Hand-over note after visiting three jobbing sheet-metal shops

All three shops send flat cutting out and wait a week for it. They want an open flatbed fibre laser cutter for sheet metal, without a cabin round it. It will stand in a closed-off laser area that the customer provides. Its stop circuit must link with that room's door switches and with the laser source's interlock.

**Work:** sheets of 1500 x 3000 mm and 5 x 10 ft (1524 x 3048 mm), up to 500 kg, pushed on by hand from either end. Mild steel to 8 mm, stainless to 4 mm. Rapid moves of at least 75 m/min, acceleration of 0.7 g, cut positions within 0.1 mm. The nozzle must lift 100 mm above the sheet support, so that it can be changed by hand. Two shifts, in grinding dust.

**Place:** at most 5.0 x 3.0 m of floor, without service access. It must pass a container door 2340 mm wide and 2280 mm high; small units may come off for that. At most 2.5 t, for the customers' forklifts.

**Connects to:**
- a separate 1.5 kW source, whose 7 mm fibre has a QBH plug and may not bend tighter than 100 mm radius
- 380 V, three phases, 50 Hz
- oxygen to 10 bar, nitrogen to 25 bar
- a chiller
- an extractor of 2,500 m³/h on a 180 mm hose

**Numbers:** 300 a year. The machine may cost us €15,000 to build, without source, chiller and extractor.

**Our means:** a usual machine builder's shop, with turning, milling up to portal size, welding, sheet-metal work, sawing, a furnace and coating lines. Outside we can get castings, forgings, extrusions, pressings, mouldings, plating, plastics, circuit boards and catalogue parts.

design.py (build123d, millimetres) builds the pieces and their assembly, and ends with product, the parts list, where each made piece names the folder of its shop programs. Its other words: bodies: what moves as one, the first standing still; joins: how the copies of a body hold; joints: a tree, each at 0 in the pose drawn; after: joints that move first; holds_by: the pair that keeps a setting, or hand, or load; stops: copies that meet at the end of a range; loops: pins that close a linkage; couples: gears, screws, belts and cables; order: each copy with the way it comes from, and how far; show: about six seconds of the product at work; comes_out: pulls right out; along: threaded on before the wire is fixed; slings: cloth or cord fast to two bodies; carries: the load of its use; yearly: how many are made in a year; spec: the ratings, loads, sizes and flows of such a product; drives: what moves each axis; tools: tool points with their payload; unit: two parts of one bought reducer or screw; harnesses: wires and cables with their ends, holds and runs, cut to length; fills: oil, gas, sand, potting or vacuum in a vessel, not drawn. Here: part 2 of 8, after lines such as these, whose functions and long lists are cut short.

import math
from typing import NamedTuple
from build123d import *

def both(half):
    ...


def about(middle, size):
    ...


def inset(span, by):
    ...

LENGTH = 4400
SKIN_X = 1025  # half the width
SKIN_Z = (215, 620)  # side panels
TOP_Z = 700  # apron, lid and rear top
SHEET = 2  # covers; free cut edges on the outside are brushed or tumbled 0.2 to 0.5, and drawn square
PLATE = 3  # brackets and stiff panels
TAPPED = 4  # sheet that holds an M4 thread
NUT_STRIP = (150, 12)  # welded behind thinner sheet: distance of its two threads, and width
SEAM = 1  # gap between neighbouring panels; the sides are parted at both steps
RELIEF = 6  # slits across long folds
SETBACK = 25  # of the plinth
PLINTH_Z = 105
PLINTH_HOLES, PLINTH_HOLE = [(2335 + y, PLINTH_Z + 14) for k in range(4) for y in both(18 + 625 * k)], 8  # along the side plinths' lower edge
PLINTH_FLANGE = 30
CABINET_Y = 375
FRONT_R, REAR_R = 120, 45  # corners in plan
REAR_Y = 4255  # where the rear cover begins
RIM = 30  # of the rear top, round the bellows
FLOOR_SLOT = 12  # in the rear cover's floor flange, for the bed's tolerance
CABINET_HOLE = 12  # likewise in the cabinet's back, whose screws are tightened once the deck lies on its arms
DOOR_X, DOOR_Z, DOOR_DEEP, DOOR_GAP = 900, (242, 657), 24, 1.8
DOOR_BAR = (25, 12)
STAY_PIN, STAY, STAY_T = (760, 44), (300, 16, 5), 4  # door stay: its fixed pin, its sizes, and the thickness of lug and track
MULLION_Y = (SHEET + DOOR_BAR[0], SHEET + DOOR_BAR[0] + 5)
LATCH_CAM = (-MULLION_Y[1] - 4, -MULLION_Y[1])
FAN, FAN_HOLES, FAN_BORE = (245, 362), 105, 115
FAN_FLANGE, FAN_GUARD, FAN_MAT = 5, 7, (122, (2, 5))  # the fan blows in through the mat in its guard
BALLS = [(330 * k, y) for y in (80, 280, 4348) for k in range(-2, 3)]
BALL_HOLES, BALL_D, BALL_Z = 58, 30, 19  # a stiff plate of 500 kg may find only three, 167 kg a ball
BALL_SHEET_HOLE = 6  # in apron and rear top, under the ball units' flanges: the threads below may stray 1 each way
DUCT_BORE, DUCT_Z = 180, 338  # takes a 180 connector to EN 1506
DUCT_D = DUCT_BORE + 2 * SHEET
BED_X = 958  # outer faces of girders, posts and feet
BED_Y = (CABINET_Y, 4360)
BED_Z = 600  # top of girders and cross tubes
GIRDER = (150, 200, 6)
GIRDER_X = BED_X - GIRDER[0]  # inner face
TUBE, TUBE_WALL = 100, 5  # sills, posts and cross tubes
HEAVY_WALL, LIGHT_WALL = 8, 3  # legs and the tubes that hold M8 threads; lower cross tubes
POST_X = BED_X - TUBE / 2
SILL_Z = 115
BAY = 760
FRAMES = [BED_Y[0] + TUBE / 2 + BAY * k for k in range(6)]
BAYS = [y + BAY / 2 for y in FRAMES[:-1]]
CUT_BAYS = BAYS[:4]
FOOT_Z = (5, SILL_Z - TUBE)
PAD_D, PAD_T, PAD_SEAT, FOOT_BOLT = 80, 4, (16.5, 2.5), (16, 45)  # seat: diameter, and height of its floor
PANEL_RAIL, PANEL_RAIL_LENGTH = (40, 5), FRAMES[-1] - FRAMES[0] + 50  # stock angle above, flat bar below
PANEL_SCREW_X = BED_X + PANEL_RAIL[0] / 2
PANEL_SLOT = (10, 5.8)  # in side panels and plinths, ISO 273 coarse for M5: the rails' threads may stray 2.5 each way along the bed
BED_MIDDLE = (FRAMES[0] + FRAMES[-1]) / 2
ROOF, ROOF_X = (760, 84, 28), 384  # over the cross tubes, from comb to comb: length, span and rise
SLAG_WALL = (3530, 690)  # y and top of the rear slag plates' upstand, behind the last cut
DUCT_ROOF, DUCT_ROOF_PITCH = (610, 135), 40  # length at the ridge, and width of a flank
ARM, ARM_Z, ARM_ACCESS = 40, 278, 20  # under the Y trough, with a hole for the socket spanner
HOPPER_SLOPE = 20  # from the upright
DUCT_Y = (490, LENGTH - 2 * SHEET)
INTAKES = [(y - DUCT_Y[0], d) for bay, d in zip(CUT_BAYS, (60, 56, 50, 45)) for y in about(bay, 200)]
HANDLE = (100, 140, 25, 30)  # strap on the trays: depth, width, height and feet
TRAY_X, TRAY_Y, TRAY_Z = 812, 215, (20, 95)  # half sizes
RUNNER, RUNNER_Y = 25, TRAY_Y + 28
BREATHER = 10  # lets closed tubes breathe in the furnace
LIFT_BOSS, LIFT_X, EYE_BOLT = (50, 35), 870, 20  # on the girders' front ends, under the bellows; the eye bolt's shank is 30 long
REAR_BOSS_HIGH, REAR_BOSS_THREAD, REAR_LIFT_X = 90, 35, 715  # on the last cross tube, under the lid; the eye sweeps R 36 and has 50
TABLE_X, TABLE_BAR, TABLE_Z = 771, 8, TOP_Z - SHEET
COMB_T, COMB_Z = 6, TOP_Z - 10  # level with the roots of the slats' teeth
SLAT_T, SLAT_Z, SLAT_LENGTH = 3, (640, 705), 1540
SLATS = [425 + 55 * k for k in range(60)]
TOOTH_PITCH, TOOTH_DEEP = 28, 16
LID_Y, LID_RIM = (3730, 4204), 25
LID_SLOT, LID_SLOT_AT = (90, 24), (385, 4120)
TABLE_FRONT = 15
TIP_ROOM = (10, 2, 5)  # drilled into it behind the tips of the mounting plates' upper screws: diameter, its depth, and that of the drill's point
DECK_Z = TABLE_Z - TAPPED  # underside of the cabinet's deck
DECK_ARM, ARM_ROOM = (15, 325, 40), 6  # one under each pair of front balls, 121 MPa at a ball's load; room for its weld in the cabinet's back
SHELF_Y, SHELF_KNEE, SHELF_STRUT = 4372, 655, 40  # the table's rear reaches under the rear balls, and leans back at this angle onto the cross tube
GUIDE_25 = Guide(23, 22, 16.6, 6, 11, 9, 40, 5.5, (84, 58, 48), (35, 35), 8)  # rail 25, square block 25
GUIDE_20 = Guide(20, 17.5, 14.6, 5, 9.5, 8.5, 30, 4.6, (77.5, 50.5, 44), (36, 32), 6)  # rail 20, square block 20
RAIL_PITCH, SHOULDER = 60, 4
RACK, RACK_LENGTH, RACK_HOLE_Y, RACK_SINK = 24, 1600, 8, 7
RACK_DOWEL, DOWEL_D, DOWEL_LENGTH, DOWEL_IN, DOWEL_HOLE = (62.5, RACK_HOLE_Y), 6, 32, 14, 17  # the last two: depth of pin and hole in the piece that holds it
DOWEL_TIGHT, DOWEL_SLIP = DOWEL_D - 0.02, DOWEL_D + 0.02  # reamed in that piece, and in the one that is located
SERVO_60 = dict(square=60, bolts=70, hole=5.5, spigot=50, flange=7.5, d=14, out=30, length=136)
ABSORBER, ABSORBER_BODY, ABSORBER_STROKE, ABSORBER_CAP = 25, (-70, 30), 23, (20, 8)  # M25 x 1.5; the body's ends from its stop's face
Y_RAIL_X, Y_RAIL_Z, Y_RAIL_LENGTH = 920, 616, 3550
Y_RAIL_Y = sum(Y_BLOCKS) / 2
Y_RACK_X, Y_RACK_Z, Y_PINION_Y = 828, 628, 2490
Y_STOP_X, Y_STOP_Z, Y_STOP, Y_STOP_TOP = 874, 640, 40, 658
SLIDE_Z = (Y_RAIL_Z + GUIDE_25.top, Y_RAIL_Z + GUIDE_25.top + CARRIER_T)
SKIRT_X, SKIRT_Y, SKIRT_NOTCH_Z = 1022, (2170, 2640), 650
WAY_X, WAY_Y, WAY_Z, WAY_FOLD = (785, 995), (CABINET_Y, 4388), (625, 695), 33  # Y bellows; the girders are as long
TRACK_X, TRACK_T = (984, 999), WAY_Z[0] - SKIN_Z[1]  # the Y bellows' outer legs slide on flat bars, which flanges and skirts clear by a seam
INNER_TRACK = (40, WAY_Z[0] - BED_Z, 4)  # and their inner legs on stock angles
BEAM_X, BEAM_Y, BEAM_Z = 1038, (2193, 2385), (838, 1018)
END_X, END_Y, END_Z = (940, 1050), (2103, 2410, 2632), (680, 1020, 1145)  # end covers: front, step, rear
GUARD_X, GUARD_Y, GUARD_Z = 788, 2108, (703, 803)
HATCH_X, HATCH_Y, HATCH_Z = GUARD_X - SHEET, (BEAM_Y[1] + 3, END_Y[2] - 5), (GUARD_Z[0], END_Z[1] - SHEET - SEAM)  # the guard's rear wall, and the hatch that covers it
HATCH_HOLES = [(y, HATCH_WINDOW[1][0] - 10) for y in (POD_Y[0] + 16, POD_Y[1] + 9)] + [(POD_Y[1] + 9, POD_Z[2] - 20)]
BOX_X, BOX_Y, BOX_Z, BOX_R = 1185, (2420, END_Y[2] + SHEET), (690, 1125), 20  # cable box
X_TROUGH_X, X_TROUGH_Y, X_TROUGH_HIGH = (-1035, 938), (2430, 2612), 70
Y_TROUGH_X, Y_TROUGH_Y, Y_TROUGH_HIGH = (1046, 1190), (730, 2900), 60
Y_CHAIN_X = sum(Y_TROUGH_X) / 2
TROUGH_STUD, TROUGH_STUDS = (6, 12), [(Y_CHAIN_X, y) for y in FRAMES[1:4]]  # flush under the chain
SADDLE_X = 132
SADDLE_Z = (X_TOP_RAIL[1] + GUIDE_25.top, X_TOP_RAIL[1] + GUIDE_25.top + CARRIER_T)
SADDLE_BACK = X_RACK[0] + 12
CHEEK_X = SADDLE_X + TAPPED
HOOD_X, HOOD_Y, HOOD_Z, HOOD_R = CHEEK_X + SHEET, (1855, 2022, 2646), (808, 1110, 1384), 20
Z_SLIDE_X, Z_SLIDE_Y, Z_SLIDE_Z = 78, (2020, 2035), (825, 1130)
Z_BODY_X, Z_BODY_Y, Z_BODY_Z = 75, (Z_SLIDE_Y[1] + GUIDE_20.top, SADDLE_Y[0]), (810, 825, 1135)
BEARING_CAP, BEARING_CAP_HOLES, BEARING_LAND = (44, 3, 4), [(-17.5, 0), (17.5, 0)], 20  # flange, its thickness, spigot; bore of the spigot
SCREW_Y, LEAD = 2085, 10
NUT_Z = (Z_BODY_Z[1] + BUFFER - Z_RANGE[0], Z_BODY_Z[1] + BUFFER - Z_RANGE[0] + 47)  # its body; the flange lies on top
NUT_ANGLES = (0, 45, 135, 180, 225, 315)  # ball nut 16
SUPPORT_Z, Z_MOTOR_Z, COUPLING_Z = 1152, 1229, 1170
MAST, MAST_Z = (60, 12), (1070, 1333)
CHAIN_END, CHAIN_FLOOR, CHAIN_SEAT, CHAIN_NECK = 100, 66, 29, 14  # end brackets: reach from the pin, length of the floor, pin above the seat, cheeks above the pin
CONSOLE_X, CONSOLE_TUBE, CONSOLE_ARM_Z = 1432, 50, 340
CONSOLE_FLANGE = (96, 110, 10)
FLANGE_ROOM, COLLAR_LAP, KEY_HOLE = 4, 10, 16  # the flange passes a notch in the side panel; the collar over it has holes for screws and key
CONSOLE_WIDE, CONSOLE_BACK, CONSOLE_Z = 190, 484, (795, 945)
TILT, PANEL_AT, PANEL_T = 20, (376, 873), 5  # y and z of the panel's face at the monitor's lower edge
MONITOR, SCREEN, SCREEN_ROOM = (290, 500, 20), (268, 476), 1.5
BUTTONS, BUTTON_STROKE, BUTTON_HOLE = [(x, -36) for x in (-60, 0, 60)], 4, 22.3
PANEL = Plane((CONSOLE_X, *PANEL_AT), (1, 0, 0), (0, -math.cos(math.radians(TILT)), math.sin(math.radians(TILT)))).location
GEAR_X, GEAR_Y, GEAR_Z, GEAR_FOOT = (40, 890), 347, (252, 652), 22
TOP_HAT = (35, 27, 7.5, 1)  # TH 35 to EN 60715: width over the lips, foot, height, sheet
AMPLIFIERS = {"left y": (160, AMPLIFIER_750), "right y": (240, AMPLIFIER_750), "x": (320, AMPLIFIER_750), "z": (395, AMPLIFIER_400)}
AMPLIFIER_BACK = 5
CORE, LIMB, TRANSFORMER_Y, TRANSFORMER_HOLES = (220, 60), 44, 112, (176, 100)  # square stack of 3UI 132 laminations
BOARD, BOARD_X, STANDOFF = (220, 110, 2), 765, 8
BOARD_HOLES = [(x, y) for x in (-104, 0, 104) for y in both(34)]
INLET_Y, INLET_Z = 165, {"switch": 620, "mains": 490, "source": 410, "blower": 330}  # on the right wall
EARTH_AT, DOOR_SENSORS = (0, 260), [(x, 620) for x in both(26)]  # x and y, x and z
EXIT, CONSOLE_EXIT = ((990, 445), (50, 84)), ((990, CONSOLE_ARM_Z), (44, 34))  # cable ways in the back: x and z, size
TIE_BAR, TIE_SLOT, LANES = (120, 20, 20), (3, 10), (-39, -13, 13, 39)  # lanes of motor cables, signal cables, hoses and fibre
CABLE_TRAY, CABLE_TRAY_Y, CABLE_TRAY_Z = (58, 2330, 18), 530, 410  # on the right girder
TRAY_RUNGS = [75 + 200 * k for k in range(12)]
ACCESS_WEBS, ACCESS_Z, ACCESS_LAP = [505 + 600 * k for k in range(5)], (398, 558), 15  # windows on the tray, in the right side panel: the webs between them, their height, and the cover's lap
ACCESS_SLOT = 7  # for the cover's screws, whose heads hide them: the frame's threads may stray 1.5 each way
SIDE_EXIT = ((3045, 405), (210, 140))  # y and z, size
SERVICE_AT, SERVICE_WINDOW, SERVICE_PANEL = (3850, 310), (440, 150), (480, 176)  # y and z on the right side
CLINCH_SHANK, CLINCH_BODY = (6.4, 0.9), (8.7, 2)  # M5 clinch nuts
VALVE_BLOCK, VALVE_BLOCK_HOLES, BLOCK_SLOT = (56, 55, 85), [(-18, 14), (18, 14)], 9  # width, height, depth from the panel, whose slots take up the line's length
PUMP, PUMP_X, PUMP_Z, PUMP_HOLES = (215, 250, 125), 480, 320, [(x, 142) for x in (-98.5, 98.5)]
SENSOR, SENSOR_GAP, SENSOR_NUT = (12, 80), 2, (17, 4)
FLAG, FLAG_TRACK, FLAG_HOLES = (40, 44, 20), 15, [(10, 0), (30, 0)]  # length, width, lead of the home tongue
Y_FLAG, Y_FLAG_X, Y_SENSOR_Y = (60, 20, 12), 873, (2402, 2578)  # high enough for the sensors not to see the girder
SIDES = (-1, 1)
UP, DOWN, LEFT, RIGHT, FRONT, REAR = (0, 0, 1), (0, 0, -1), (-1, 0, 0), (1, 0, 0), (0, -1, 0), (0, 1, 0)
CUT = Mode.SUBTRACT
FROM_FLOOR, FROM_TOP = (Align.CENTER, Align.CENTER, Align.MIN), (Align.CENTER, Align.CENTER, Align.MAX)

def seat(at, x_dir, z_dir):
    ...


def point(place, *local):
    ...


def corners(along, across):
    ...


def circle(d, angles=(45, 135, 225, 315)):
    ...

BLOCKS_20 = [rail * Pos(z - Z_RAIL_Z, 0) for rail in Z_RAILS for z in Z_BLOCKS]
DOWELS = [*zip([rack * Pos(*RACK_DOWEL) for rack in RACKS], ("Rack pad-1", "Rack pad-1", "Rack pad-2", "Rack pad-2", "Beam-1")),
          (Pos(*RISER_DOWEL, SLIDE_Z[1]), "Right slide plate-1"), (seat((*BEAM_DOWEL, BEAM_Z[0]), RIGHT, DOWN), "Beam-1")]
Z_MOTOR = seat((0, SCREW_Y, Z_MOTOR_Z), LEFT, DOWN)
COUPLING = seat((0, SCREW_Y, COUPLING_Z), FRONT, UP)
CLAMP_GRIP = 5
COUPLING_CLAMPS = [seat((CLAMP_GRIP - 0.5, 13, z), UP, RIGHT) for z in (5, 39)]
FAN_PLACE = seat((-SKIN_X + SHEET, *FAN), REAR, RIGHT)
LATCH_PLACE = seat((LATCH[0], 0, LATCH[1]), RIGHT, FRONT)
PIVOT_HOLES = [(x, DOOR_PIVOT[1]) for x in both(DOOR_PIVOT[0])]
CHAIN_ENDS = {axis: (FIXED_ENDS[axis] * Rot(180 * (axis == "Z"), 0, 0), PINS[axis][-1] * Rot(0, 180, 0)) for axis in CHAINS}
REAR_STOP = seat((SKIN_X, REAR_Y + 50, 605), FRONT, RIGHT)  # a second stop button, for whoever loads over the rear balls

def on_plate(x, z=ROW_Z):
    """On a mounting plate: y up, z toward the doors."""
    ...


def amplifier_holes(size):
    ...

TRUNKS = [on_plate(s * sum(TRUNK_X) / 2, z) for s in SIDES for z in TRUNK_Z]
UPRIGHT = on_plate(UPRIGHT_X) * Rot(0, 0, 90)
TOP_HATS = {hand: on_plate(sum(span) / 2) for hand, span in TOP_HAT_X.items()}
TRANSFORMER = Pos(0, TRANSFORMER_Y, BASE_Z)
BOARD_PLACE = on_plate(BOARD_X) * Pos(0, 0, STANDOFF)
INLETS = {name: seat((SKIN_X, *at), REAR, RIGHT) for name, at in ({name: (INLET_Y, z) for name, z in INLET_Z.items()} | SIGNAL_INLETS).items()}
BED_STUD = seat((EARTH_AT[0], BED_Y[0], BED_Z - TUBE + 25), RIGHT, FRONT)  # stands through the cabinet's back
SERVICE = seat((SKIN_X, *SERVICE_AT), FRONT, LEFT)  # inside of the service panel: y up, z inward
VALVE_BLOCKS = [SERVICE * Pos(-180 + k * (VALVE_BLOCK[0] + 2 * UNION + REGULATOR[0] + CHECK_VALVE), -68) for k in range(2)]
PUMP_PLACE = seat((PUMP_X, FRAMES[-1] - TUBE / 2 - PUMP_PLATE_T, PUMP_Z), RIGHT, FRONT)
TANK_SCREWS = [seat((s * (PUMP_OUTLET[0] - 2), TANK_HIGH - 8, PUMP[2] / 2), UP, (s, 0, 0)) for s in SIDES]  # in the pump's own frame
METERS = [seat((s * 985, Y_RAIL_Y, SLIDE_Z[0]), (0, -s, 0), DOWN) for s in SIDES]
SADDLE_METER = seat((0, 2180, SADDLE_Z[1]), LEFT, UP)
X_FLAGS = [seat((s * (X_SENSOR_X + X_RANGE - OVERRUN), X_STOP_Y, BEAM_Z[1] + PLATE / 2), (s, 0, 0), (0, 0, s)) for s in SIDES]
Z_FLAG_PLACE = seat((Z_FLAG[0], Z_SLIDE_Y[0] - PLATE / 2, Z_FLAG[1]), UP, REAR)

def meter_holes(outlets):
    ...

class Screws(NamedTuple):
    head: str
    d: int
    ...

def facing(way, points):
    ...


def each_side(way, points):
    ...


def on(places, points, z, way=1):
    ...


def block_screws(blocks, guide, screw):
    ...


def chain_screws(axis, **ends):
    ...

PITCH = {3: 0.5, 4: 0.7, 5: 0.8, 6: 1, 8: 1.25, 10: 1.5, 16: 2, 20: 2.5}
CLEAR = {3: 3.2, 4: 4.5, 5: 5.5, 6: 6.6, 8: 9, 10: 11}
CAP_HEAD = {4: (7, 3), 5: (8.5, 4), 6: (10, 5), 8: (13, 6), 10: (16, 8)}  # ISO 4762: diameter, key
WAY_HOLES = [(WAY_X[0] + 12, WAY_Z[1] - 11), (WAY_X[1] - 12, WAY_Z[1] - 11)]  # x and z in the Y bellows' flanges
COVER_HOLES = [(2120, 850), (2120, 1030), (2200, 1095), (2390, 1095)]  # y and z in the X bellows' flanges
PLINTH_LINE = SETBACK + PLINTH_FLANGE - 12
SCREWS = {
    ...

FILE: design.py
    "ball nut": Screws("Cap", 5, 20, 10, on([Pos(0, SCREW_Y, NUT_Z[1])], circle(38, NUT_ANGLES), 10)),
    "support": Screws("Cap", 4, 20, 10, on([Pos(0, SCREW_Y, SUPPORT_Z)], circle(44), 10)),
    "z bracket": Screws("Cap", 6, 30, SUPPORT_Z - Z_BODY_Z[2], each_side(UP, [(58, y, SUPPORT_Z) for y in (2092, 2118)])),
    "bearing cap": Screws("Button", 4, 10, BEARING_CAP[1], on([Pos(0, SCREW_Y, Z_BODY_Z[0])], BEARING_CAP_HOLES, -BEARING_CAP[1], -1)),
    "coupling": Screws("Cap", 4, 12, CLAMP_GRIP, on([COUPLING * clamp for clamp in COUPLING_CLAMPS], [(0, 0)], 0)),
    "z motor": Screws("Cap", 5, 16, 7.5, on([Z_MOTOR], circle(SERVO_60["bolts"]), -7.5, -1)),
    "z block": block_screws(BLOCKS_20, GUIDE_20, 12),
    "nut housing": Screws("Cap", 6, 20, 8, each_side(FRONT, [(16, Z_SLIDE_Y[1] - 8, z) for z in (920, 980)])),
    "mast": Screws("Cap", 6, 25, MAST[1], each_side(FRONT, [(18, Z_SLIDE_Y[0] - MAST[1], MAST_Z[0] + z) for z in (12, 38)])),
    "head": Screws("Cap", 6, 20, 10, each_side(FRONT, [(54, Z_SLIDE_Y[0] - 10, z) for z in (922, 1040)])),
    "cheek": Screws("Button", 5, 12, TAPPED, each_side(RIGHT, [(CHEEK_X, 2144, 850), (CHEEK_X, 2144, 1020), (CHEEK_X, 2180, 1071), (CHEEK_X, 2320, 1071)])),
    "rack guard": Screws("Button", 5, 12, SHEET, each_side(REAR, [(100, SADDLE_BACK + SHEET, sum(SADDLE_Z) / 2)])),
    "hood": Screws("Button", 4, 6, SHEET, each_side(RIGHT, [(HOOD_X, 2066, 840), (HOOD_X, 2066, 1280), (HOOD_X, 2380, 1126)])),
    "hood back": Screws("Button", 4, 8, 2 * SHEET, each_side(REAR, [(97, HOOD_Y[2] + SHEET, z) for z in about(1265, NUT_STRIP[0])])),
    "head hood": Screws("Button", 4, 6, SHEET, each_side(RIGHT, [(HOOD_X, 2005, z) for z in (840, 1280)])),
    "x bellows inner": Screws("Button", 4, 8, TAPPED, each_side(LEFT, [(SADDLE_X, y, z) for y, z in COVER_HOLES])),
    "x bellows outer": Screws("Cap", 4, 8, 4, each_side(RIGHT, [(BEAM_X + 4, y, z) for y, z in COVER_HOLES])),
    "y bellows front": Screws("Button", 4, 8, TAPPED, each_side(FRONT, [(x, BED_Y[0] - TAPPED, z) for x, z in WAY_HOLES])),
    "y bellows skirt": Screws("Button", 4, 8, PLATE, [p for y, way in ((SKIRT_Y[0] + PLATE, REAR), (SKIRT_Y[1] - PLATE, FRONT)) for p in each_side(way, [(x, y, z) for x, z in WAY_HOLES])]),
    "y bellows rear": Screws("Button", 4, 8, 4, each_side(REAR, [(x, WAY_Y[1] + 4, z) for x, z in WAY_HOLES])),
    "guard": Screws("Button", 5, 12, SHEET, each_side(UP, [(GUARD_X + 20, y, SLIDE_Z[1] + SHEET) for y in (2420, 2590)])),
    "hatch": Screws("Button", 4, 8, 2 * SHEET, each_side(LEFT, [(HATCH_X, y, z) for y, z in HATCH_HOLES])),
    "end cover": Screws("Button", 5, 10, SHEET, each_side(RIGHT, [(END_X[1], y, z) for y in (2160, 2385) for z in (880, 1050)])),
    "x trough": Screws("Button", 4, 8, 2 * SHEET, each_side(UP, [(815, y, END_Z[1] + SHEET) for y in about(sum(X_TROUGH_Y) / 2, NUT_STRIP[0])])),
    **chain_screws("Y", fixed=(10, PLATE + SHEET), moving=(8, PLATE)),
    **chain_screws("X", fixed=(10, PLATE + SHEET), moving=(8, PLATE)),
    **chain_screws("Z", fixed=(8, PLATE), moving=(10, PLATE)),
    "cabinet": Screws("Flange", 8, 16, TAPPED, each_side(FRONT, [(x, BED_Y[0] - TAPPED, z) for x, z in ((250, BED_Z - TUBE / 2), (750, BED_Z - TUBE / 2), (POST_X, 300))])),
    "ball front": Screws("Button", 4, 8, 2 * SHEET, facing(UP, [(x, y, TOP_Z + SHEET) for at, y in BALLS[:10] for x in about(at, BALL_HOLES)])),
    "ball rear": Screws("Button", 4, 8, 2 * SHEET, facing(UP, [(x, y, TOP_Z + SHEET) for at, y in BALLS[10:] for x in about(at, BALL_HOLES)])),
    "fan": Screws("Button", 4, 20, FAN_GUARD + SHEET + FAN_FLANGE, on([FAN_PLACE], corners(FAN_HOLES, FAN_HOLES), -SHEET - FAN_GUARD, -1)),
    "latch cam": Screws("Flange", 4, 8, 0.5, on([LATCH_PLACE], [(0, 0)], LATCH_CAM[0], -1)),  # its flange spans the cam's square hole
    "side panel": Screws("Button", 5, 8, SHEET, each_side(UP, [(PANEL_SCREW_X, y, SKIN_Z[1]) for y in FRAMES])),
    "side plinth": Screws("Button", 5, 10, 2 * SHEET, each_side(DOWN, [(PANEL_SCREW_X, y, SKIN_Z[0] - SHEET) for y in FRAMES])),
    "front plinth": Screws("Button", 5, 8, SHEET, each_side(DOWN, [(x, y, SKIN_Z[0] - SHEET) for x, y in ((280, PLINTH_LINE), (840, PLINTH_LINE), (SKIN_X - PLINTH_LINE, 330))])),
    "rear plinth": Screws("Button", 5, 8, SHEET, each_side(DOWN, [(x, LENGTH - PLINTH_LINE, SKIN_Z[0] - SHEET) for x in (270, 810)])),
    "rear floor": Screws("Button", 5, 8, SHEET, each_side(UP, [(650, REAR_Y, SKIN_Z[0] + SHEET)])),
    "access cover": Screws("Button", 4, 8, 2 * SHEET, facing(RIGHT, [(SKIN_X + SHEET, y, sum(ACCESS_Z) / 2) for y in ACCESS_WEBS])),
    "console": Screws("Cap", 8, 20, CONSOLE_FLANGE[2], facing(RIGHT, [(BED_X + CONSOLE_FLANGE[2], FRAMES[0] + y, CONSOLE_ARM_Z + z) for y, z in corners(60, 84)])),
    "console cover": Screws("Button", 4, 8, 2 * SHEET, facing(REAR, [(x, CONSOLE_BACK + SHEET, CONSOLE_Z[0] + 20) for x in about(CONSOLE_X, NUT_STRIP[0])])),
    "monitor": Screws("Button", 4, 12, PANEL_T, on([PANEL * Pos(0, MONITOR[1] / 2)], corners(100, 100), -PANEL_T, -1)),  # VESA 100
    "cable box": Screws("Button", 4, 8, 2 * SHEET, facing(RIGHT, [(BOX_X, y, z) for y in inset(BOX_Y, 15) for z in about(970, NUT_STRIP[0])])),
    "gear plate": Screws("Button", 4, 8, TAPPED, each_side(FRONT, [(x, CABINET_Y - 2 * TAPPED, z) for x in (170, 700) for z in (GEAR_Z[0] + 9, GEAR_Z[1] - 9)])),
    "left top hat": Screws("Button", 4, 6, TOP_HAT[3], on([TOP_HATS["Left"]], [(x, 0) for x in (-350, 0, 350)], TOP_HAT[3])),
    "right top hat": Screws("Button", 4, 6, TOP_HAT[3], on([TOP_HATS["Right"]], [(x, 0) for x in both(50)], TOP_HAT[3])),
    "left trunk": Screws("Button", 4, 6, SHEET, on(TRUNKS[:2], [(x, 0) for x in both(250)], SHEET) + on([UPRIGHT], [(x, 0) for x in both(100)], SHEET)),
    "right trunk": Screws("Button", 4, 6, SHEET, on(TRUNKS[2:], [(x, 0) for x in both(250)], SHEET)),
    "amplifier": Screws("Button", 4, 10, AMPLIFIER_BACK, [p for x, size in AMPLIFIERS.values() for p in on([on_plate(x)], amplifier_holes(size), AMPLIFIER_BACK)]),
    "board": Screws("Button", 3, 6, BOARD[2], on([BOARD_PLACE], BOARD_HOLES, BOARD[2])),
    "transformer": Screws("Cap", 6, 10, PLATE, on([TRANSFORMER], corners(*TRANSFORMER_HOLES), PLATE)),
    "service panel": Screws("Button", 5, 8, PLATE, on([SERVICE], corners(SERVICE_PANEL[0] - 20, 120), -PLATE, -1)),
    "valve block": Screws("Button", 5, 12, PLATE, on(VALVE_BLOCKS, VALVE_BLOCK_HOLES, -PLATE, -1)),
    "pump": Screws("Cap", 6, 12, 6, on([PUMP_PLACE], PUMP_HOLES, 6)),
    "tank": Screws("Button", 4, 10, PLATE, on([PUMP_PLACE * place for place in TANK_SCREWS], [(0, 0)], 0)),
    "y meter": Screws("Button", 4, 16, 8, on(METERS, meter_holes(3), 8)),
    "x meter": Screws("Button", 4, 16, 8, on([SADDLE_METER], meter_holes(8), 8)),
    "x flag": Screws("Button", 4, 10, PLATE, facing(UP, [(*point(flag, x, y, 0)[:2], BEAM_Z[1] + PLATE) for flag in X_FLAGS for x, y in FLAG_HOLES])),
    "z flag": Screws("Button", 4, 10, PLATE, on([Z_FLAG_PLACE], FLAG_HOLES, -PLATE / 2, -1)),
}


def behind(joint, by=0):
    """A place where each of the joint's threads begins, z along the screw toward its tip."""
    return [Plane(Vector(p) - Vector(way) * (SCREWS[joint].grip + by), z_dir=-Vector(way)) for p, way in SCREWS[joint].seats]


def strip_places(joint):
    return [seat((a.origin + b.origin) / 2, b.origin - a.origin, a.z_dir) for a, b in zip(behind(joint)[::2], behind(joint)[1::2])]


# Threads for thin sheet, each with the copy that carries it
CLINCH_NUTS = [(nut.location, onto) for joint, onto in (("service panel", "Right side panel-1"), ("front plinth", "Cabinet floor-1"), ("rear plinth", "Rear cover-1")) for nut in behind(joint, SHEET)]
NUT_STRIPS = [*zip(strip_places("x trough"), ("Left end cover-1", "Right end cover-1")), *zip(strip_places("cable box"), ("Cable box front-1", "Cable box back-1")),
              *zip(strip_places("hood back"), 2 * ["Motor hood-1"]), *zip(strip_places("console cover"), ["Console box-1"])]
CHAIN_PADS = [CHAIN_ENDS[axis][0] * Pos(0, 0, -CHAIN_SEAT - SHEET - TAPPED) for axis in "YX"]


# ---- Features. Outlines lie across an axis (X: y, z; Y: x, z; Z: x, y); a third number rounds that corner.
def profile(axis, at, points):
    plane = {"X": Plane.YZ.offset(at), "Y": Plane.XZ.offset(-at), "Z": Plane.XY.offset(at)}[axis]
    with BuildSketch(plane) as sketch:
        with BuildLine():
            Polyline(*[p[:2] for p in points], close=True)
        make_face()
        for u, v, radius in (p for p in points if len(p) == 3):
            fillet(sketch.vertices().sort_by_distance((u, v, 0))[0], radius)
    return sketch.sketch


def prism(axis, points, span, mode=Mode.ADD):
    extrude(profile(axis, min(span), points), amount=max(span) - min(span), dir={"X": RIGHT, "Y": REAR, "Z": UP}[axis], mode=mode)


def oblong(u, v, *radius):
    return [(u[0], v[0], *radius), (u[1], v[0], *radius), (u[1], v[1], *radius), (u[0], v[1], *radius)]


def opening(at, size, radius=10):
    return oblong(about(at[0], size[0]), about(at[1], size[1]), radius)


def block(x, y, z, mode=Mode.ADD):
    prism("Z", oblong(x, y), z, mode)


def rods(axis, centres, d, span, mode=Mode.ADD):
    mid = sum(span) / 2
    with Locations(*[{"X": (mid, u, v), "Y": (u, mid, v), "Z": (u, v, mid)}[axis] for u, v in centres]):
        Cylinder(d / 2, max(span) - min(span), rotation={"X": (0, 90, 0), "Y": (90, 0, 0), "Z": (0, 0, 0)}[axis], mode=mode)


def disc(d, span, mode=Mode.ADD):
    rods("Z", [(0, 0)], d, span, mode)


def turned(points, mode=Mode.ADD):
    revolve(profile("Y", 0, points), Axis.Z, mode=mode)


def beside(path, by):
    """The path moved to its left."""
    normals = [Vector(a[1] - b[1], b[0] - a[0]).normalized() for a, b in zip(path, path[1:])]
    mitres = [(m + n) / (1 + m.dot(n)) for m, n in zip(normals[:1] + normals, normals + normals[-1:])]
    return [(p[0] + by * m.X, p[1] + by * m.Y) for p, m in zip(path, mitres)]


def folded(axis, path, span, t=SHEET):
    """Bent sheet that lies to the left of the path. Bends have an inner radius of t, unless the corner gives its outer one."""
    near, far = [p[:2] for p in path], beside(path, t)
    for k, (a, b, c) in enumerate(zip(path, path[1:], path[2:]), 1):
        outer = b[2] if len(b) == 3 else 2 * t
        turns_left = (b[0] - a[0]) * (c[1] - b[1]) > (b[1] - a[1]) * (c[0] - b[0])
        near[k] += (outer if turns_left else outer - t,)
        far[k] += (outer - t if turns_left else outer,)
    prism(axis, near + far[::-1], span)


def hollow(axis, u, v, wall, span):
    prism(axis, oblong(u, v, 1.5 * wall), span)
    prism(axis, oblong((u[0] + wall, u[1] - wall), (v[0] + wall, v[1] - wall), 0.5 * wall), span, CUT)


def tie_slots(centres, span, along="Y"):
    """A cable tie goes through two of them and round the bundle that lies between."""
    with Locations(*[(x, y, span[0]) for x, y in centres]):
        Box(*TIE_SLOT[::1 if along == "Y" else -1], span[1] - span[0], align=FROM_FLOOR, mode=CUT)


def bore_seats(piece, screws, d, start, end):
    room = piece.part.bounding_box()
    near = [(p, way) for p, way in screws.seats if all(lo - screws.length <= v <= hi + screws.length for v, lo, hi in zip(p, room.min, room.max))]
    with Locations(*[Plane(Vector(p) - Vector(way) * start, z_dir=way).location for p, way in near]):
        Cylinder(d / 2, end - start, align=FROM_TOP, mode=CUT)


def drill(piece, *joints, counterbore=0, hole=0):
    """Clearance holes for these screwed joints, of the usual size or of this one."""
    for screws in map(SCREWS.get, joints):
        bore_seats(piece, screws, hole or CLEAR[screws.d], 0, screws.grip)
        if counterbore:
            bore_seats(piece, screws, CAP_HEAD[screws.d][0] + 1, -counterbore, 0)


def tap(piece, *joints, through=0):
    """Tapped holes for these screwed joints: through a wall of that thickness, or three pitches past the tip."""
    for screws in map(SCREWS.get, joints):
        bore_seats(piece, screws, screws.d, screws.grip, screws.grip + through if through else screws.length + 3 * PITCH[screws.d])


def clinch(piece, joint):
    """Holes for this screwed joint's clinch nuts."""
    bore_seats(piece, SCREWS[joint], CLINCH_SHANK[0], SCREWS[joint].grip, SCREWS[joint].grip + SHEET)


def ream(copy):
    """Blind holes for the dowels that this copy holds."""
    with Locations(*[place for place, piece in DOWELS if piece == copy]):
        Cylinder(DOWEL_TIGHT / 2, DOWEL_HOLE, align=FROM_TOP, mode=CUT)


# ---- Bed weldment
def make_girder():
    with BuildPart() as girder:
        hollow("Y", both(GIRDER[0] / 2), (-GIRDER[1], 0), GIRDER[2], (0, WAY_Y[1] - WAY_Y[0]))
    return girder.part


def make_sill():
    with BuildPart() as sill:
        hollow("Y", both(TUBE / 2), (0, TUBE), TUBE_WALL, (0, BED_Y[1] - BED_Y[0]))
    return sill.part


def make_post():
    with BuildPart() as post:
        hollow("Z", both(TUBE / 2), both(TUBE / 2), TUBE_WALL, (0, BED_Z - GIRDER[1] - SILL_Z - TUBE))
        rods("Y", [(0, 20)], BREATHER, (0, TUBE), CUT)
    return post.part


def front_post(side, *joints):
    with BuildPart() as post:
        hollow("Z", about(side * POST_X, TUBE), about(FRAMES[0], TUBE), HEAVY_WALL, (SILL_Z + TUBE, BED_Z - GIRDER[1]))
        rods("Y", [(side * POST_X, SILL_Z + TUBE + 20)], BREATHER, (FRAMES[0], FRAMES[0] + TUBE), CUT)
        tap(post, *joints, through=HEAVY_WALL)
    return post.part


def make_left_front_post():
    return front_post(-1, "cabinet")


def make_right_front_post():
    return front_post(1, "cabinet", "console")


def make_upper_cross_tube():
    with BuildPart() as tube:
        hollow("X", both(TUBE / 2), (-TUBE, 0), TUBE_WALL, both(GIRDER_X))
        disc(BREATHER, (-TUBE, -TUBE / 2), CUT)
    return tube.part


def make_front_cross_tube():
    with BuildPart() as tube:
        hollow("X", about(FRAMES[0], TUBE), (BED_Z - TUBE, BED_Z), HEAVY_WALL, both(GIRDER_X))
        rods("Z", [(0, FRAMES[0])], BREATHER, (0, BED_Z - TUBE / 2), CUT)
        tap(tube, "cabinet", through=HEAVY_WALL)
    return tube.part


def make_lower_cross_tube():
    with BuildPart() as tube:
        hollow("X", both(TUBE / 2), (0, TUBE), LIGHT_WALL, both(BED_X - TUBE))
        disc(BREATHER, (0, TUBE / 2), CUT)
    return tube.part


def make_rear_cross_tube():
    with BuildPart() as tube:
        hollow("X", about(FRAMES[-1], TUBE), (SILL_Z, SILL_Z + TUBE), TUBE_WALL, both(BED_X - TUBE))
        rods("Z", [(0, FRAMES[-1])], BREATHER, (0, SILL_Z + TUBE / 2), CUT)
        tap(tube, "rear floor", through=TUBE_WALL)
    return tube.part


def make_girder_cap():  # shuts the girder and ends the bellows
    with BuildPart() as cap:
        span = (WAY_Y[1], WAY_Y[1] + SCREWS["y bellows rear"].grip)
        block((GIRDER_X, BED_X), span, (BED_Z - GIRDER[1], WAY_Z[0]))
        block(WAY_X, span, WAY_Z)
        drill(cap, "y bellows rear")
    return cap.part


def make_rail_pad():  # rail bed 25 with its datum shoulder, milled after welding
    edge = Y_RAIL_X - GUIDE_25.wide / 2
    with BuildPart() as pad:
        block(about(Y_RAIL_X, 40), about(Y_RAIL_Y, Y_RAIL_LENGTH), (BED_Z, Y_RAIL_Z + SHOULDER))
        block((edge, BED_X), BED_Y, (Y_RAIL_Z, TOP_Z), CUT)
        tap(pad, "y rail", through=Y_RAIL_Z - BED_Z)
    return pad.part


def make_rack_pad():  # milled after welding
    with BuildPart() as pad:
        block((Y_RACK_X - 7, Y_RACK_X + 18), about(Y_PINION_Y, 2 * RACK_LENGTH), (BED_Z, Y_RACK_Z + SHOULDER))
        block((Y_RACK_X, BED_X), BED_Y, (Y_RACK_Z, TOP_Z), CUT)
        tap(pad, "y rack")
        ream("Rack pad-2")
    return pad.part


def make_y_stop():
    with BuildPart() as stop:
        block((Y_STOP_Z - Y_STOP_TOP, Y_STOP_Z - BED_Z), both(Y_STOP / 2), (-Y_STOP, 0))
        disc(ABSORBER, (-Y_STOP, 0), CUT)
    return stop.part


def make_y_flag():
    long, wide, high = Y_FLAG
    with BuildPart() as flag:
        block((0, long), both(wide / 2), (0, high))
    return flag.part


def make_leg():  # a tube on its side; the spanner reaches the levelling bolt through its ends
    with BuildPart() as leg:
        hollow("X", both(TUBE / 2), (FOOT_Z[1], SILL_Z), HEAVY_WALL, both(TUBE / 2))
        disc(FOOT_BOLT[0], (FOOT_Z[1], FOOT_Z[1] + HEAVY_WALL), CUT)  # tapped in one with the foot plate
    return leg.part


def make_foot_plate():
    with BuildPart() as plate:
        prism("Z", oblong(both(TUBE / 2), both(TUBE / 2), 5), FOOT_Z)
        disc(FOOT_BOLT[0], FOOT_Z, CUT)  # M16 for the levelling bolt
    return plate.part


def make_floor_pad():  # the levelling bolt stands in its seat
    with BuildPart() as pad:
        disc(PAD_D, (0, PAD_T))
        disc(PAD_SEAT[0], (PAD_SEAT[1], PAD_T), CUT)
    return pad.part


PANEL_RAIL_HOLES = [(PANEL_SCREW_X - BED_X, y - BED_MIDDLE) for y in FRAMES]


def make_plinth_rail():  # a side panel and its plinth are screwed up against it
    wide, thick = PANEL_RAIL
    with BuildPart() as rail:
        block((0, wide), both(PANEL_RAIL_LENGTH / 2), (0, thick))
        rods("Z", PANEL_RAIL_HOLES, 5, (0, thick), CUT)
    return rail.part


def make_panel_rail():  # carries a side panel and keeps dust off the cables behind it
    leg, wall = PANEL_RAIL
    with BuildPart() as rail:
        prism("Y", [(0, 0), (leg, 0), (leg, wall), (wall, wall), (wall, leg), (0, leg)], both(PANEL_RAIL_LENGTH / 2))
        rods("Z", PANEL_RAIL_HOLES, 5, (0, wall), CUT)
    return rail.part


def make_trough_arm():
    with BuildPart() as arm:
        hollow("X", both(ARM / 2), (0, ARM), PLATE, (0, Y_TROUGH_X[1] - BED_X))
        for d, span in ((CLEAR[TROUGH_STUD[0]], (0, ARM)), (ARM_ACCESS, (0, PLATE))):
            rods("Z", [(Y_CHAIN_X - BED_X, 0)], d, span, CUT)
    return arm.part

def make_lifting_boss():  # takes an M20 eye bolt to DIN 580 once the bellows are pushed back
    with BuildPart() as boss:
        Box(LIFT_BOSS[0], *LIFT_BOSS, align=FROM_FLOOR)
        disc(EYE_BOLT, (0, LIFT_BOSS[1]), CUT)
    return boss.part


def make_rear_lifting_boss():  # takes the same eye bolt once the lid is off; the core hole goes on through and drains it
    with BuildPart() as boss:
        Box(LIFT_BOSS[0], LIFT_BOSS[0], REAR_BOSS_HIGH, align=FROM_TOP)
        disc(EYE_BOLT, (-REAR_BOSS_THREAD, 0), CUT)
        disc(EYE_BOLT - PITCH[EYE_BOLT], (-REAR_BOSS_HIGH, 0), CUT)
    return boss.part


def make_cable_tray():  # the girder is its other wall
    wide, long, high = CABLE_TRAY
    with BuildPart() as tray:
        folded("Y", [(0, 0), (wide, 0), (wide, high)], (0, long))
        tie_slots([(x, y) for x in (11, wide / 2, wide - 11) for y in TRAY_RUNGS], (0, SHEET))
    return tray.part


# ---- Hoppers, fume duct and scrap trays
def make_hopper_plate():  # against false air it is welded all round the duct, and its foot turns back over the tray's runner
    slope = math.radians(HOPPER_SLOPE)
    knee, foot = BED_Z - TUBE + 10, SILL_Z + SHEET
    hole, middle = (DUCT_D + SEAM) / 2, DUCT_Z + SEAM / 2  # the duct lies on the hole's lower edge
    def lean(z):
        return TUBE / 2 + (knee - z) * math.tan(slope)
    with BuildPart() as plate:
        folded("X", [(TUBE / 2, knee + 60), (TUBE / 2, knee), (lean(foot), foot), (BAY / 2 - RUNNER_Y, foot)], both(GIRDER_X - SHEET - SEAM))
        with BuildSketch(Plane((0, lean(middle) + SHEET / 2 / math.cos(slope), middle), RIGHT, (0, math.cos(slope), math.sin(slope))).offset(-SHEET)):
            Ellipse(hole, (hole + SHEET / 2 * math.sin(slope)) / math.cos(slope))
        extrude(amount=2 * SHEET, mode=CUT)
    return plate.part


def make_hopper_side():  # notched over the lower cross tubes; its tongues reach down to the trays' ends
    with BuildPart() as side:
        block(both(SHEET / 2), inset((FRAMES[0], FRAMES[4]), TUBE / 2 + SEAM), (SILL_Z, BED_Z - GIRDER[1] + 40))
        for y in FRAMES[1:4]:
            block(both(SHEET), about(y, TUBE + 2 * SEAM), (SILL_Z, SILL_Z + TUBE + SEAM), CUT)
        for y in CUT_BAYS:
            block(both(SHEET / 2), about(y, 2 * (RUNNER_Y - RUNNER - SEAM)), (TRAY_Z[1] + SEAM, SILL_Z))
    return side.part


def make_slag_roof():  # takes the spent beam off a cross tube and sheds slag into the hoppers
    long, span, rise = ROOF
    with BuildPart() as roof:
        folded("X", [(-span / 2, 0), (0, rise), (span / 2, 0)], both(long / 2), PLATE)
    return roof.part


def make_front_slag_plate():  # leans from the front cross tube against the table's front
    wall = BED_Y[0] + TABLE_FRONT
    with BuildPart() as plate:
        folded("X", [(wall, SLAT_Z[0] + 35), (wall, SLAT_Z[0] + 5), (FRAMES[0] + TUBE / 2 - 2 * HEAVY_WALL, BED_Z)], both(ROOF[0] / 2), PLATE)
    return plate.part


def make_rear_slag_plate():  # turns the jet of the last cuts forward into the hopper, and shuts off the service bay
    wall, top = SLAG_WALL
    with BuildPart() as plate:
        folded("X", [(FRAMES[4] - ROOF[1] / 2, BED_Z), (wall, SLAT_Z[0] + 5), (wall, top)], both(ROOF[0] / 2), PLATE)
    return plate.part


def make_fume_duct():  # a push-in connector on the blower's hose goes into its rear end
    with BuildPart() as duct:
        span = (0, DUCT_Y[1] - DUCT_Y[0])
        rods("Y", [(0, 0)], DUCT_D, span)
        rods("Y", [(0, 0)], DUCT_BORE, span, CUT)
        for y, d in INTAKES:
            rods("X", [(y, 0)], d, both(DUCT_D), CUT)
    return duct.part


def make_duct_cap():
    with BuildPart() as cap:
        rods("Y", [(0, 0)], DUCT_D, (-SHEET, 0))
    return cap.part


def make_duct_roof():  # takes beam and slag off the duct and overhangs its intakes; tacked on, to be renewed from above
    (long, flank), pitch = DUCT_ROOF, math.radians(DUCT_ROOF_PITCH)
    ridge, run, fall = DUCT_D / 2 / math.cos(pitch), flank * math.cos(pitch), flank * math.sin(pitch)
    taper = round(fall * math.tan(math.radians(HOPPER_SLOPE)))
    with BuildPart() as roof:
        folded("Y", [(-run, ridge - fall), (0, ridge), (run, ridge - fall)], both(long / 2), PLATE)
        for s in SIDES:  # its ends follow the hopper
            with BuildSketch(Plane((0, 0, ridge), (s * run, 0, -fall), (s * fall, 0, run))):
                for end in SIDES:
                    Polygon(*[(10, end * long / 2), (flank, end * (long / 2 - taper)), (flank, end * long / 2)][::end], align=None)
            extrude(amount=PLATE, mode=CUT)
    return roof.part


def make_duct_saddle():  # under the duct's rear end; the hopper plates carry the rest
    with BuildPart() as saddle:
        block(both(70), both(COMB_T / 2), (SILL_Z + TUBE - DUCT_Z, -65))
        rods("Y", [(0, 0)], DUCT_D, both(COMB_T), CUT)
    return saddle.part


def make_tray_runner():  # stock channel
    with BuildPart() as runner:
        block(both(POST_X), both(RUNNER / 2), (0, RUNNER))
        block(both(POST_X), both(RUNNER / 2 - PLATE), (PLATE, RUNNER), CUT)
    return runner.part


def make_tray_stop():  # under the runners, behind all four trays
    with BuildPart() as stop:
        block((TRAY_X, TRAY_X + 6), inset((CUT_BAYS[0], CUT_BAYS[-1]), -RUNNER_Y), (SILL_Z - RUNNER - 30, SILL_Z - RUNNER))
    return stop.part


def make_scrap_tray():
    low, lip = TRAY_Z[0], TRAY_Z[1] - SHEET
    with BuildPart() as tray:
        folded("X", [(-TRAY_Y - 20, lip), (-TRAY_Y, lip), (-TRAY_Y, low), (TRAY_Y, low), (TRAY_Y, lip), (TRAY_Y + 20, lip)], both(TRAY_X - 5))
        folded("Y", [(-TRAY_X, lip), (-TRAY_X, low), (TRAY_X, low), (TRAY_X, lip)], both(TRAY_Y - 5))
    return tray.part


def make_tray_handle():
    deep, wide, high, foot = HANDLE
    half = [(0, wide / 2 + foot), (0, wide / 2), (PLATE - deep, wide / 2)]
    with BuildPart() as handle:
        folded("Z", [(x, -y) for x, y in half] + half[::-1], both(high / 2), PLATE)
    return handle.part


# ---- Slat table
def make_table_side():
    with BuildPart() as bar:
        block(both(TABLE_BAR / 2), (BED_Y[0] + TABLE_FRONT, LID_Y[1] + SEAM), (0, TABLE_Z - BED_Z))
    return bar.part


def make_inner_bellows_track():  # lies against the table's side and stands on the girder, and so shuts rack and rail off from the hoppers
    wide, high, wall = INNER_TRACK
    with BuildPart() as track:
        prism("Y", [(0, 0), (wide, 0), (wide, wall), (wall, wall), (wall, high), (0, high)], both((WAY_Y[1] - WAY_Y[0]) / 2))
    return track.part


def make_outer_bellows_track():  # on a side panel, higher than its screws
    with BuildPart() as track:
        block(TRACK_X, inset((CABINET_Y, REAR_Y), SEAM), (WAY_Z[0] - TRACK_T, WAY_Z[0]))
    return track.part


TIP_ROOMS = [(x, z - BED_Z) for (x, _, z), _ in SCREWS["gear plate"].seats if z > BED_Z]


def make_table_front():  # leads the deck arms' moment into the front cross tube
    d, deep, tip = TIP_ROOM
    with BuildPart() as bar:
        block(both(TABLE_X + TABLE_BAR), (0, TABLE_FRONT), (0, TABLE_Z - BED_Z))
        rods("Y", TIP_ROOMS, d, (0, deep), CUT)
        with Locations(*[seat((x, deep, z), RIGHT, REAR) for x, z in TIP_ROOMS]):
            Cone(d / 2, 0, tip - deep, align=FROM_FLOOR, mode=CUT)
    return bar.part


def make_deck_arm():  # reaches through the cabinet's back, so the bed carries the front balls and the cabinet only itself
    wide, long, high = DECK_ARM
    with BuildPart() as arm:
        block(both(wide / 2), (-long, 0), (-high, 0))
    return arm.part


def make_table_rear():  # with the last cross tube it makes a closed box, which carries the rear balls
    front, lean = LID_Y[1] + SEAM, math.radians(SHELF_STRUT)
    foot = FRAMES[-1] + TUBE / 2 + TAPPED * math.cos(lean)
    with BuildPart() as shelf:
        folded("X", [(foot, SHELF_KNEE - (SHELF_Y - foot) / math.tan(lean)), (SHELF_Y, SHELF_KNEE), (SHELF_Y, TABLE_Z), (front, TABLE_Z), (front, BED_Z)], both(TABLE_X + TABLE_BAR), TAPPED)
        tap(shelf, "ball rear", through=TAPPED)
    return shelf.part


def make_lid_bar():
    with BuildPart() as bar:
        block(both(TABLE_X), (-30, 0), (COMB_Z - TOP_Z, 0))
    return bar.part


def make_comb():
    with BuildPart() as comb:
        block(both(COMB_T / 2), (BED_Y[0] + TABLE_FRONT, LID_Y[1]), (BED_Z, COMB_Z))
        with Locations(*[(0, y, SLAT_Z[0]) for y in SLATS]):
            Box(COMB_T, SLAT_T + 0.6, COMB_Z - SLAT_Z[0], align=FROM_FLOOR, mode=CUT)
        block(both(COMB_T), inset(LID_Y, -SEAM), (TOP_Z - LID_RIM, TOP_Z), CUT)  # the lid's rim stands here
    return comb.part


def make_slat():
    high = SLAT_Z[1] - SLAT_Z[0]
    tips = [SLAT_LENGTH / 2 - TOOTH_PITCH * (k + 0.5) for k in range(SLAT_LENGTH // TOOTH_PITCH)]
    teeth = [p for x in tips for p in ((x + 1, high), (x - 1, high), (x - TOOTH_PITCH / 2, high - TOOTH_DEEP))]
    with BuildPart() as slat:
        prism("Y", [(-SLAT_LENGTH / 2, 0), (SLAT_LENGTH / 2, 0), (SLAT_LENGTH / 2, high - TOOTH_DEEP), *teeth], both(SLAT_T / 2))
    return slat.part


def make_lid():
    edge, low = TABLE_X - SEAM, TOP_Z - LID_RIM
    with BuildPart() as lid:
        folded("Y", [(edge, low), (edge, TOP_Z), (-edge, TOP_Z), (-edge, low)], inset(LID_Y, 5))
        folded("X", [(LID_Y[1], low), (LID_Y[1], TOP_Z), (LID_Y[0], TOP_Z), (LID_Y[0], low)], both(edge - 5))
        for x in both(LID_SLOT_AT[0]):
            prism("Z", oblong(about(x, LID_SLOT[0]), about(LID_SLOT_AT[1], LID_SLOT[1]), 4), (TABLE_Z, TOP_Z), CUT)
    return lid.part


# ---- Cladding
ACCESS_COVER = oblong(inset((ACCESS_WEBS[0], ACCESS_WEBS[-1]), -ACCESS_LAP), inset(ACCESS_Z, -ACCESS_LAP), 6)
ACCESS_WINDOWS = [oblong(inset(span, ACCESS_LAP), ACCESS_Z, 10) for span in zip(ACCESS_WEBS, ACCESS_WEBS[1:])]
CONSOLE_NOTCH = [about(at, size + 2 * FLANGE_ROOM) for at, size in zip((FRAMES[0], CONSOLE_ARM_Z), CONSOLE_FLANGE)]  # y and z


def rail_slots(low):
    """A slot at each frame, in the flange whose underside is at this height. The piece is slid to an even seam and then tightened."""
    with BuildSketch(Plane.XY.offset(low)) as slots, Locations(*[(PANEL_SCREW_X, y) for y in FRAMES]):
        SlotOverall(*PANEL_SLOT, rotation=90)
    extrude(slots.sketch, amount=SHEET, mode=CUT)


def access_slots():
    with BuildSketch(Plane.YZ.offset(SKIN_X)) as slots, Locations(*[p[1:] for p, _ in SCREWS["access cover"].seats]):
        SlotOverall(ACCESS_SLOT, CLEAR[4])
    extrude(slots.sketch, amount=SHEET, both=True, mode=CUT)


def side_panel(right):
    with BuildPart() as panel:
        folded("Y", [(BED_X + 4, SKIN_Z[0]), (SKIN_X, SKIN_Z[0]), (SKIN_X, SKIN_Z[1]), (BED_X + 4, SKIN_Z[1])], inset((CABINET_Y, REAR_Y), SEAM))
        for y in BAYS:  # reliefs part the long lower fold
            block(about(SKIN_X, 24), about(y, RELIEF), about(SKIN_Z[0], 9), CUT)
        rail_slots(SKIN_Z[0])
        rail_slots(SKIN_Z[1] - SHEET)
        if right:  # it stays on: console, cable tray and gas line are reached through it
            block(about(SKIN_X, 10), *CONSOLE_NOTCH, CUT)
            for window in ACCESS_WINDOWS:
                prism("X", window, about(SKIN_X, 10), CUT)
            access_slots()
            for y in FRAMES[1:4]:
                prism("X", oblong(about(y, ARM + 6), about(ARM_Z + ARM / 2, ARM + 6), 4), about(SKIN_X, 10), CUT)
            for way in (SIDE_EXIT, (SERVICE_AT, SERVICE_WINDOW)):
                prism("X", opening(*way), about(SKIN_X, 10), CUT)
            clinch(panel, "service panel")
        else:
            mirror(about=Plane.YZ, mode=Mode.REPLACE)
    return panel.part


def make_left_side_panel():
    return side_panel(False)


def make_right_side_panel():
    return side_panel(True)


def make_access_frame():  # stiffens the right side panel round its windows and holds the cover's threads
    with BuildPart() as frame:
        span = (SKIN_X - SHEET - TAPPED, SKIN_X - SHEET)
        prism("X", ACCESS_COVER, span)
        for window in ACCESS_WINDOWS:
            prism("X", window, span, CUT)
        tap(frame, "access cover", through=TAPPED)
    return frame.part


def make_access_cover():  # comes off above the Y trough, while chain, bellows and lines stay
    with BuildPart() as cover:
        prism("X", ACCESS_COVER, (SKIN_X, SKIN_X + SHEET))
        access_slots()
    return cover.part


def side_plinth(right):
    face = SKIN_X - SETBACK
    with BuildPart() as plinth:
        folded("Y", [(face, PLINTH_Z), (face, SKIN_Z[0]), (BED_X + 4, SKIN_Z[0])], inset((CABINET_Y, REAR_Y), SEAM))
        rail_slots(SKIN_Z[0] - SHEET)
        rods("X", PLINTH_HOLES, PLINTH_HOLE, about(face, 10), CUT)
        if not right:
            mirror(about=Plane.YZ, mode=Mode.REPLACE)
    return plinth.part


def make_left_plinth():
    return side_plinth(False)


def make_right_plinth():
    return side_plinth(True)


def front_plan(back=0):
    """The cabinet's outline in plan, set back from the skin."""
    x = SKIN_X - back
    return [(-x, CABINET_Y), (-x, back, FRONT_R - back), (x, back, FRONT_R - back), (x, CABINET_Y)]


def rear_plan(back=0):
    x = SKIN_X - back
    return [(x, REAR_Y), (x, LENGTH - back, REAR_R - back), (-x, LENGTH - back, REAR_R - back), (-x, REAR_Y)]


def make_front_plinth():
    face, top = SKIN_X - SETBACK, SKIN_Z[0]
    with BuildPart() as plinth:
        folded("Z", front_plan(SETBACK), (PLINTH_Z, top - 5))
        folded("X", [(SETBACK + PLINTH_FLANGE, top), (SETBACK, top), (SETBACK, PLINTH_Z)], both(SKIN_X - FRONT_R - 10))
        folded("Y", [(face, PLINTH_Z), (face, top), (face - PLINTH_FLANGE, top)], (FRONT_R + 10, CABINET_Y))
        folded("Y", [(PLINTH_FLANGE - face, top), (-face, top), (-face, PLINTH_Z)], (FRONT_R + 10, CABINET_Y))
        drill(plinth, "front plinth")
    return plinth.part


def make_rear_plinth():
    face, top = LENGTH - SETBACK, SKIN_Z[0]
    with BuildPart() as plinth:
        folded("Z", rear_plan(SETBACK), (PLINTH_Z, top - 5))
        folded("X", [(face, PLINTH_Z), (face, top), (face - PLINTH_FLANGE, top)], both(BED_X - TUBE - 8))
        drill(plinth, "rear plinth")
    return plinth.part


def make_rear_cover():
    with BuildPart() as cover:
        folded("Z", rear_plan(), (SKIN_Z[0], TABLE_Z))
        block(both(BED_X - TUBE - 5), about(LENGTH, 10), about(SKIN_Z[0], 10), CUT)  # bend relief
        folded("X", [(REAR_Y - 15, SKIN_Z[0]), (LENGTH, SKIN_Z[0]), (LENGTH, SKIN_Z[0] + 20)], both(BED_X - TUBE - 8))
        rods("Y", [(0, DUCT_Z)], DUCT_BORE + SEAM, about(LENGTH, 10), CUT)
        rods("X", [point(REAR_STOP, 0, 0, 0)[1:]], BUTTON_HOLE, about(SKIN_X, 10), CUT)
        with BuildSketch(Plane.XY.offset(SKIN_Z[0])), Locations(*[p[:2] for p, _ in SCREWS["rear floor"].seats]):
            SlotOverall(FLOOR_SLOT, CLEAR[5], rotation=90)
        extrude(amount=SHEET, mode=CUT)
        clinch(cover, "rear plinth")
    return cover.part


def make_rear_top():  # lies on the table's rear, under the ball units
    with BuildPart() as top:
        prism("Z", rear_plan(), (TABLE_Z, TOP_Z))
        for s in SIDES:
            block([s * x for x in inset(WAY_X, -SEAM)], (REAR_Y, LENGTH - RIM), (TABLE_Z, TOP_Z), CUT)
        drill(top, "ball rear", hole=BALL_SHEET_HOLE)
    return top.part


# ---- Front cabinet
def make_cabinet_shell():
    with BuildPart() as shell:
        folded("Z", front_plan(), (SKIN_Z[0], TOP_Z - SHEET))
        prism("Y", oblong(both(DOOR_X + DOOR_GAP), inset(DOOR_Z, -DOOR_GAP)), both(SHEET), CUT)
        rods("X", [FAN], FAN_BORE, about(-SKIN_X, 10), CUT)
        drill(shell, "fan")
        for name, d in (("switch", 22.3), ("mains", 25.3), ("source", 16.3), ("blower", 25.3), ("interlock", 16.3), ("network", 22.3)):
            rods("X", [point(INLETS[name], 0, 0, 0)[1:]], d, about(SKIN_X, 10), CUT)
        rods("X", [(INLET_Y, INLET_Z["switch"] + 20)], 4.2, about(SKIN_X, 10), CUT)  # keeps the switch from turning
    return shell.part


def make_cabinet_floor():
    with BuildPart() as floor:
        prism("Z", front_plan(SHEET), (SKIN_Z[0], SKIN_Z[0] + SHEET))
        clinch(floor, "front plinth")
        rods("Z", PIVOT_HOLES + [(x, STAY_PIN[1]) for x in both(STAY_PIN[0])], 15, about(SKIN_Z[0], 20), CUT)
    return floor.part


def make_cabinet_deck():
    with BuildPart() as deck:
        prism("Z", front_plan(SHEET), (DECK_Z, TABLE_Z))
        tap(deck, "ball front", through=TAPPED)
        rods("Z", PIVOT_HOLES, 15, about(TOP_Z, 20), CUT)
    return deck.part


def make_cabinet_back():
    with BuildPart() as back:
        block(both(SKIN_X - SHEET), (CABINET_Y - TAPPED, CABINET_Y), (SKIN_Z[0] + SHEET, DECK_Z))
        for x, _ in BALLS[:5]:
            block(about(x, DECK_ARM[0] + 2 * ARM_ROOM), about(CABINET_Y, 10), (DECK_Z - DECK_ARM[2] - ARM_ROOM, DECK_Z), CUT)
        drill(back, "cabinet", hole=CABINET_HOLE)
        drill(back, "y bellows front")
        tap(back, "gear plate", through=TAPPED)
        for way in (EXIT, CONSOLE_EXIT, (point(BED_STUD, 0, 20, 0)[::2], (30, 70))):
            prism("Y", opening(*way), about(CABINET_Y, 10), CUT)
    return back.part


def make_apron():
    with BuildPart() as apron:
        prism("Z", front_plan(), (TOP_Z - SHEET, TOP_Z))
        drill(apron, "ball front", hole=BALL_SHEET_HOLE)
    return apron.part


def make_door_bar():  # above and below the doors, tapped for their pivots
    with BuildPart() as bar:
        block(both(SKIN_X - FRONT_R), (SHEET, SHEET + DOOR_BAR[0]), (0, DOOR_BAR[1]))
        rods("Z", PIVOT_HOLES, 8, (0, DOOR_BAR[1]), CUT)
    return bar.part


def make_mullion():  # stops the doors and takes the latch's cam
    with BuildPart() as mullion:
        block(both(37.5), MULLION_Y, inset(DOOR_Z, -DOOR_GAP - DOOR_BAR[1]))
        rods("Y", DOOR_SENSORS, SENSOR[0], MULLION_Y, CUT)
    return mullion.part
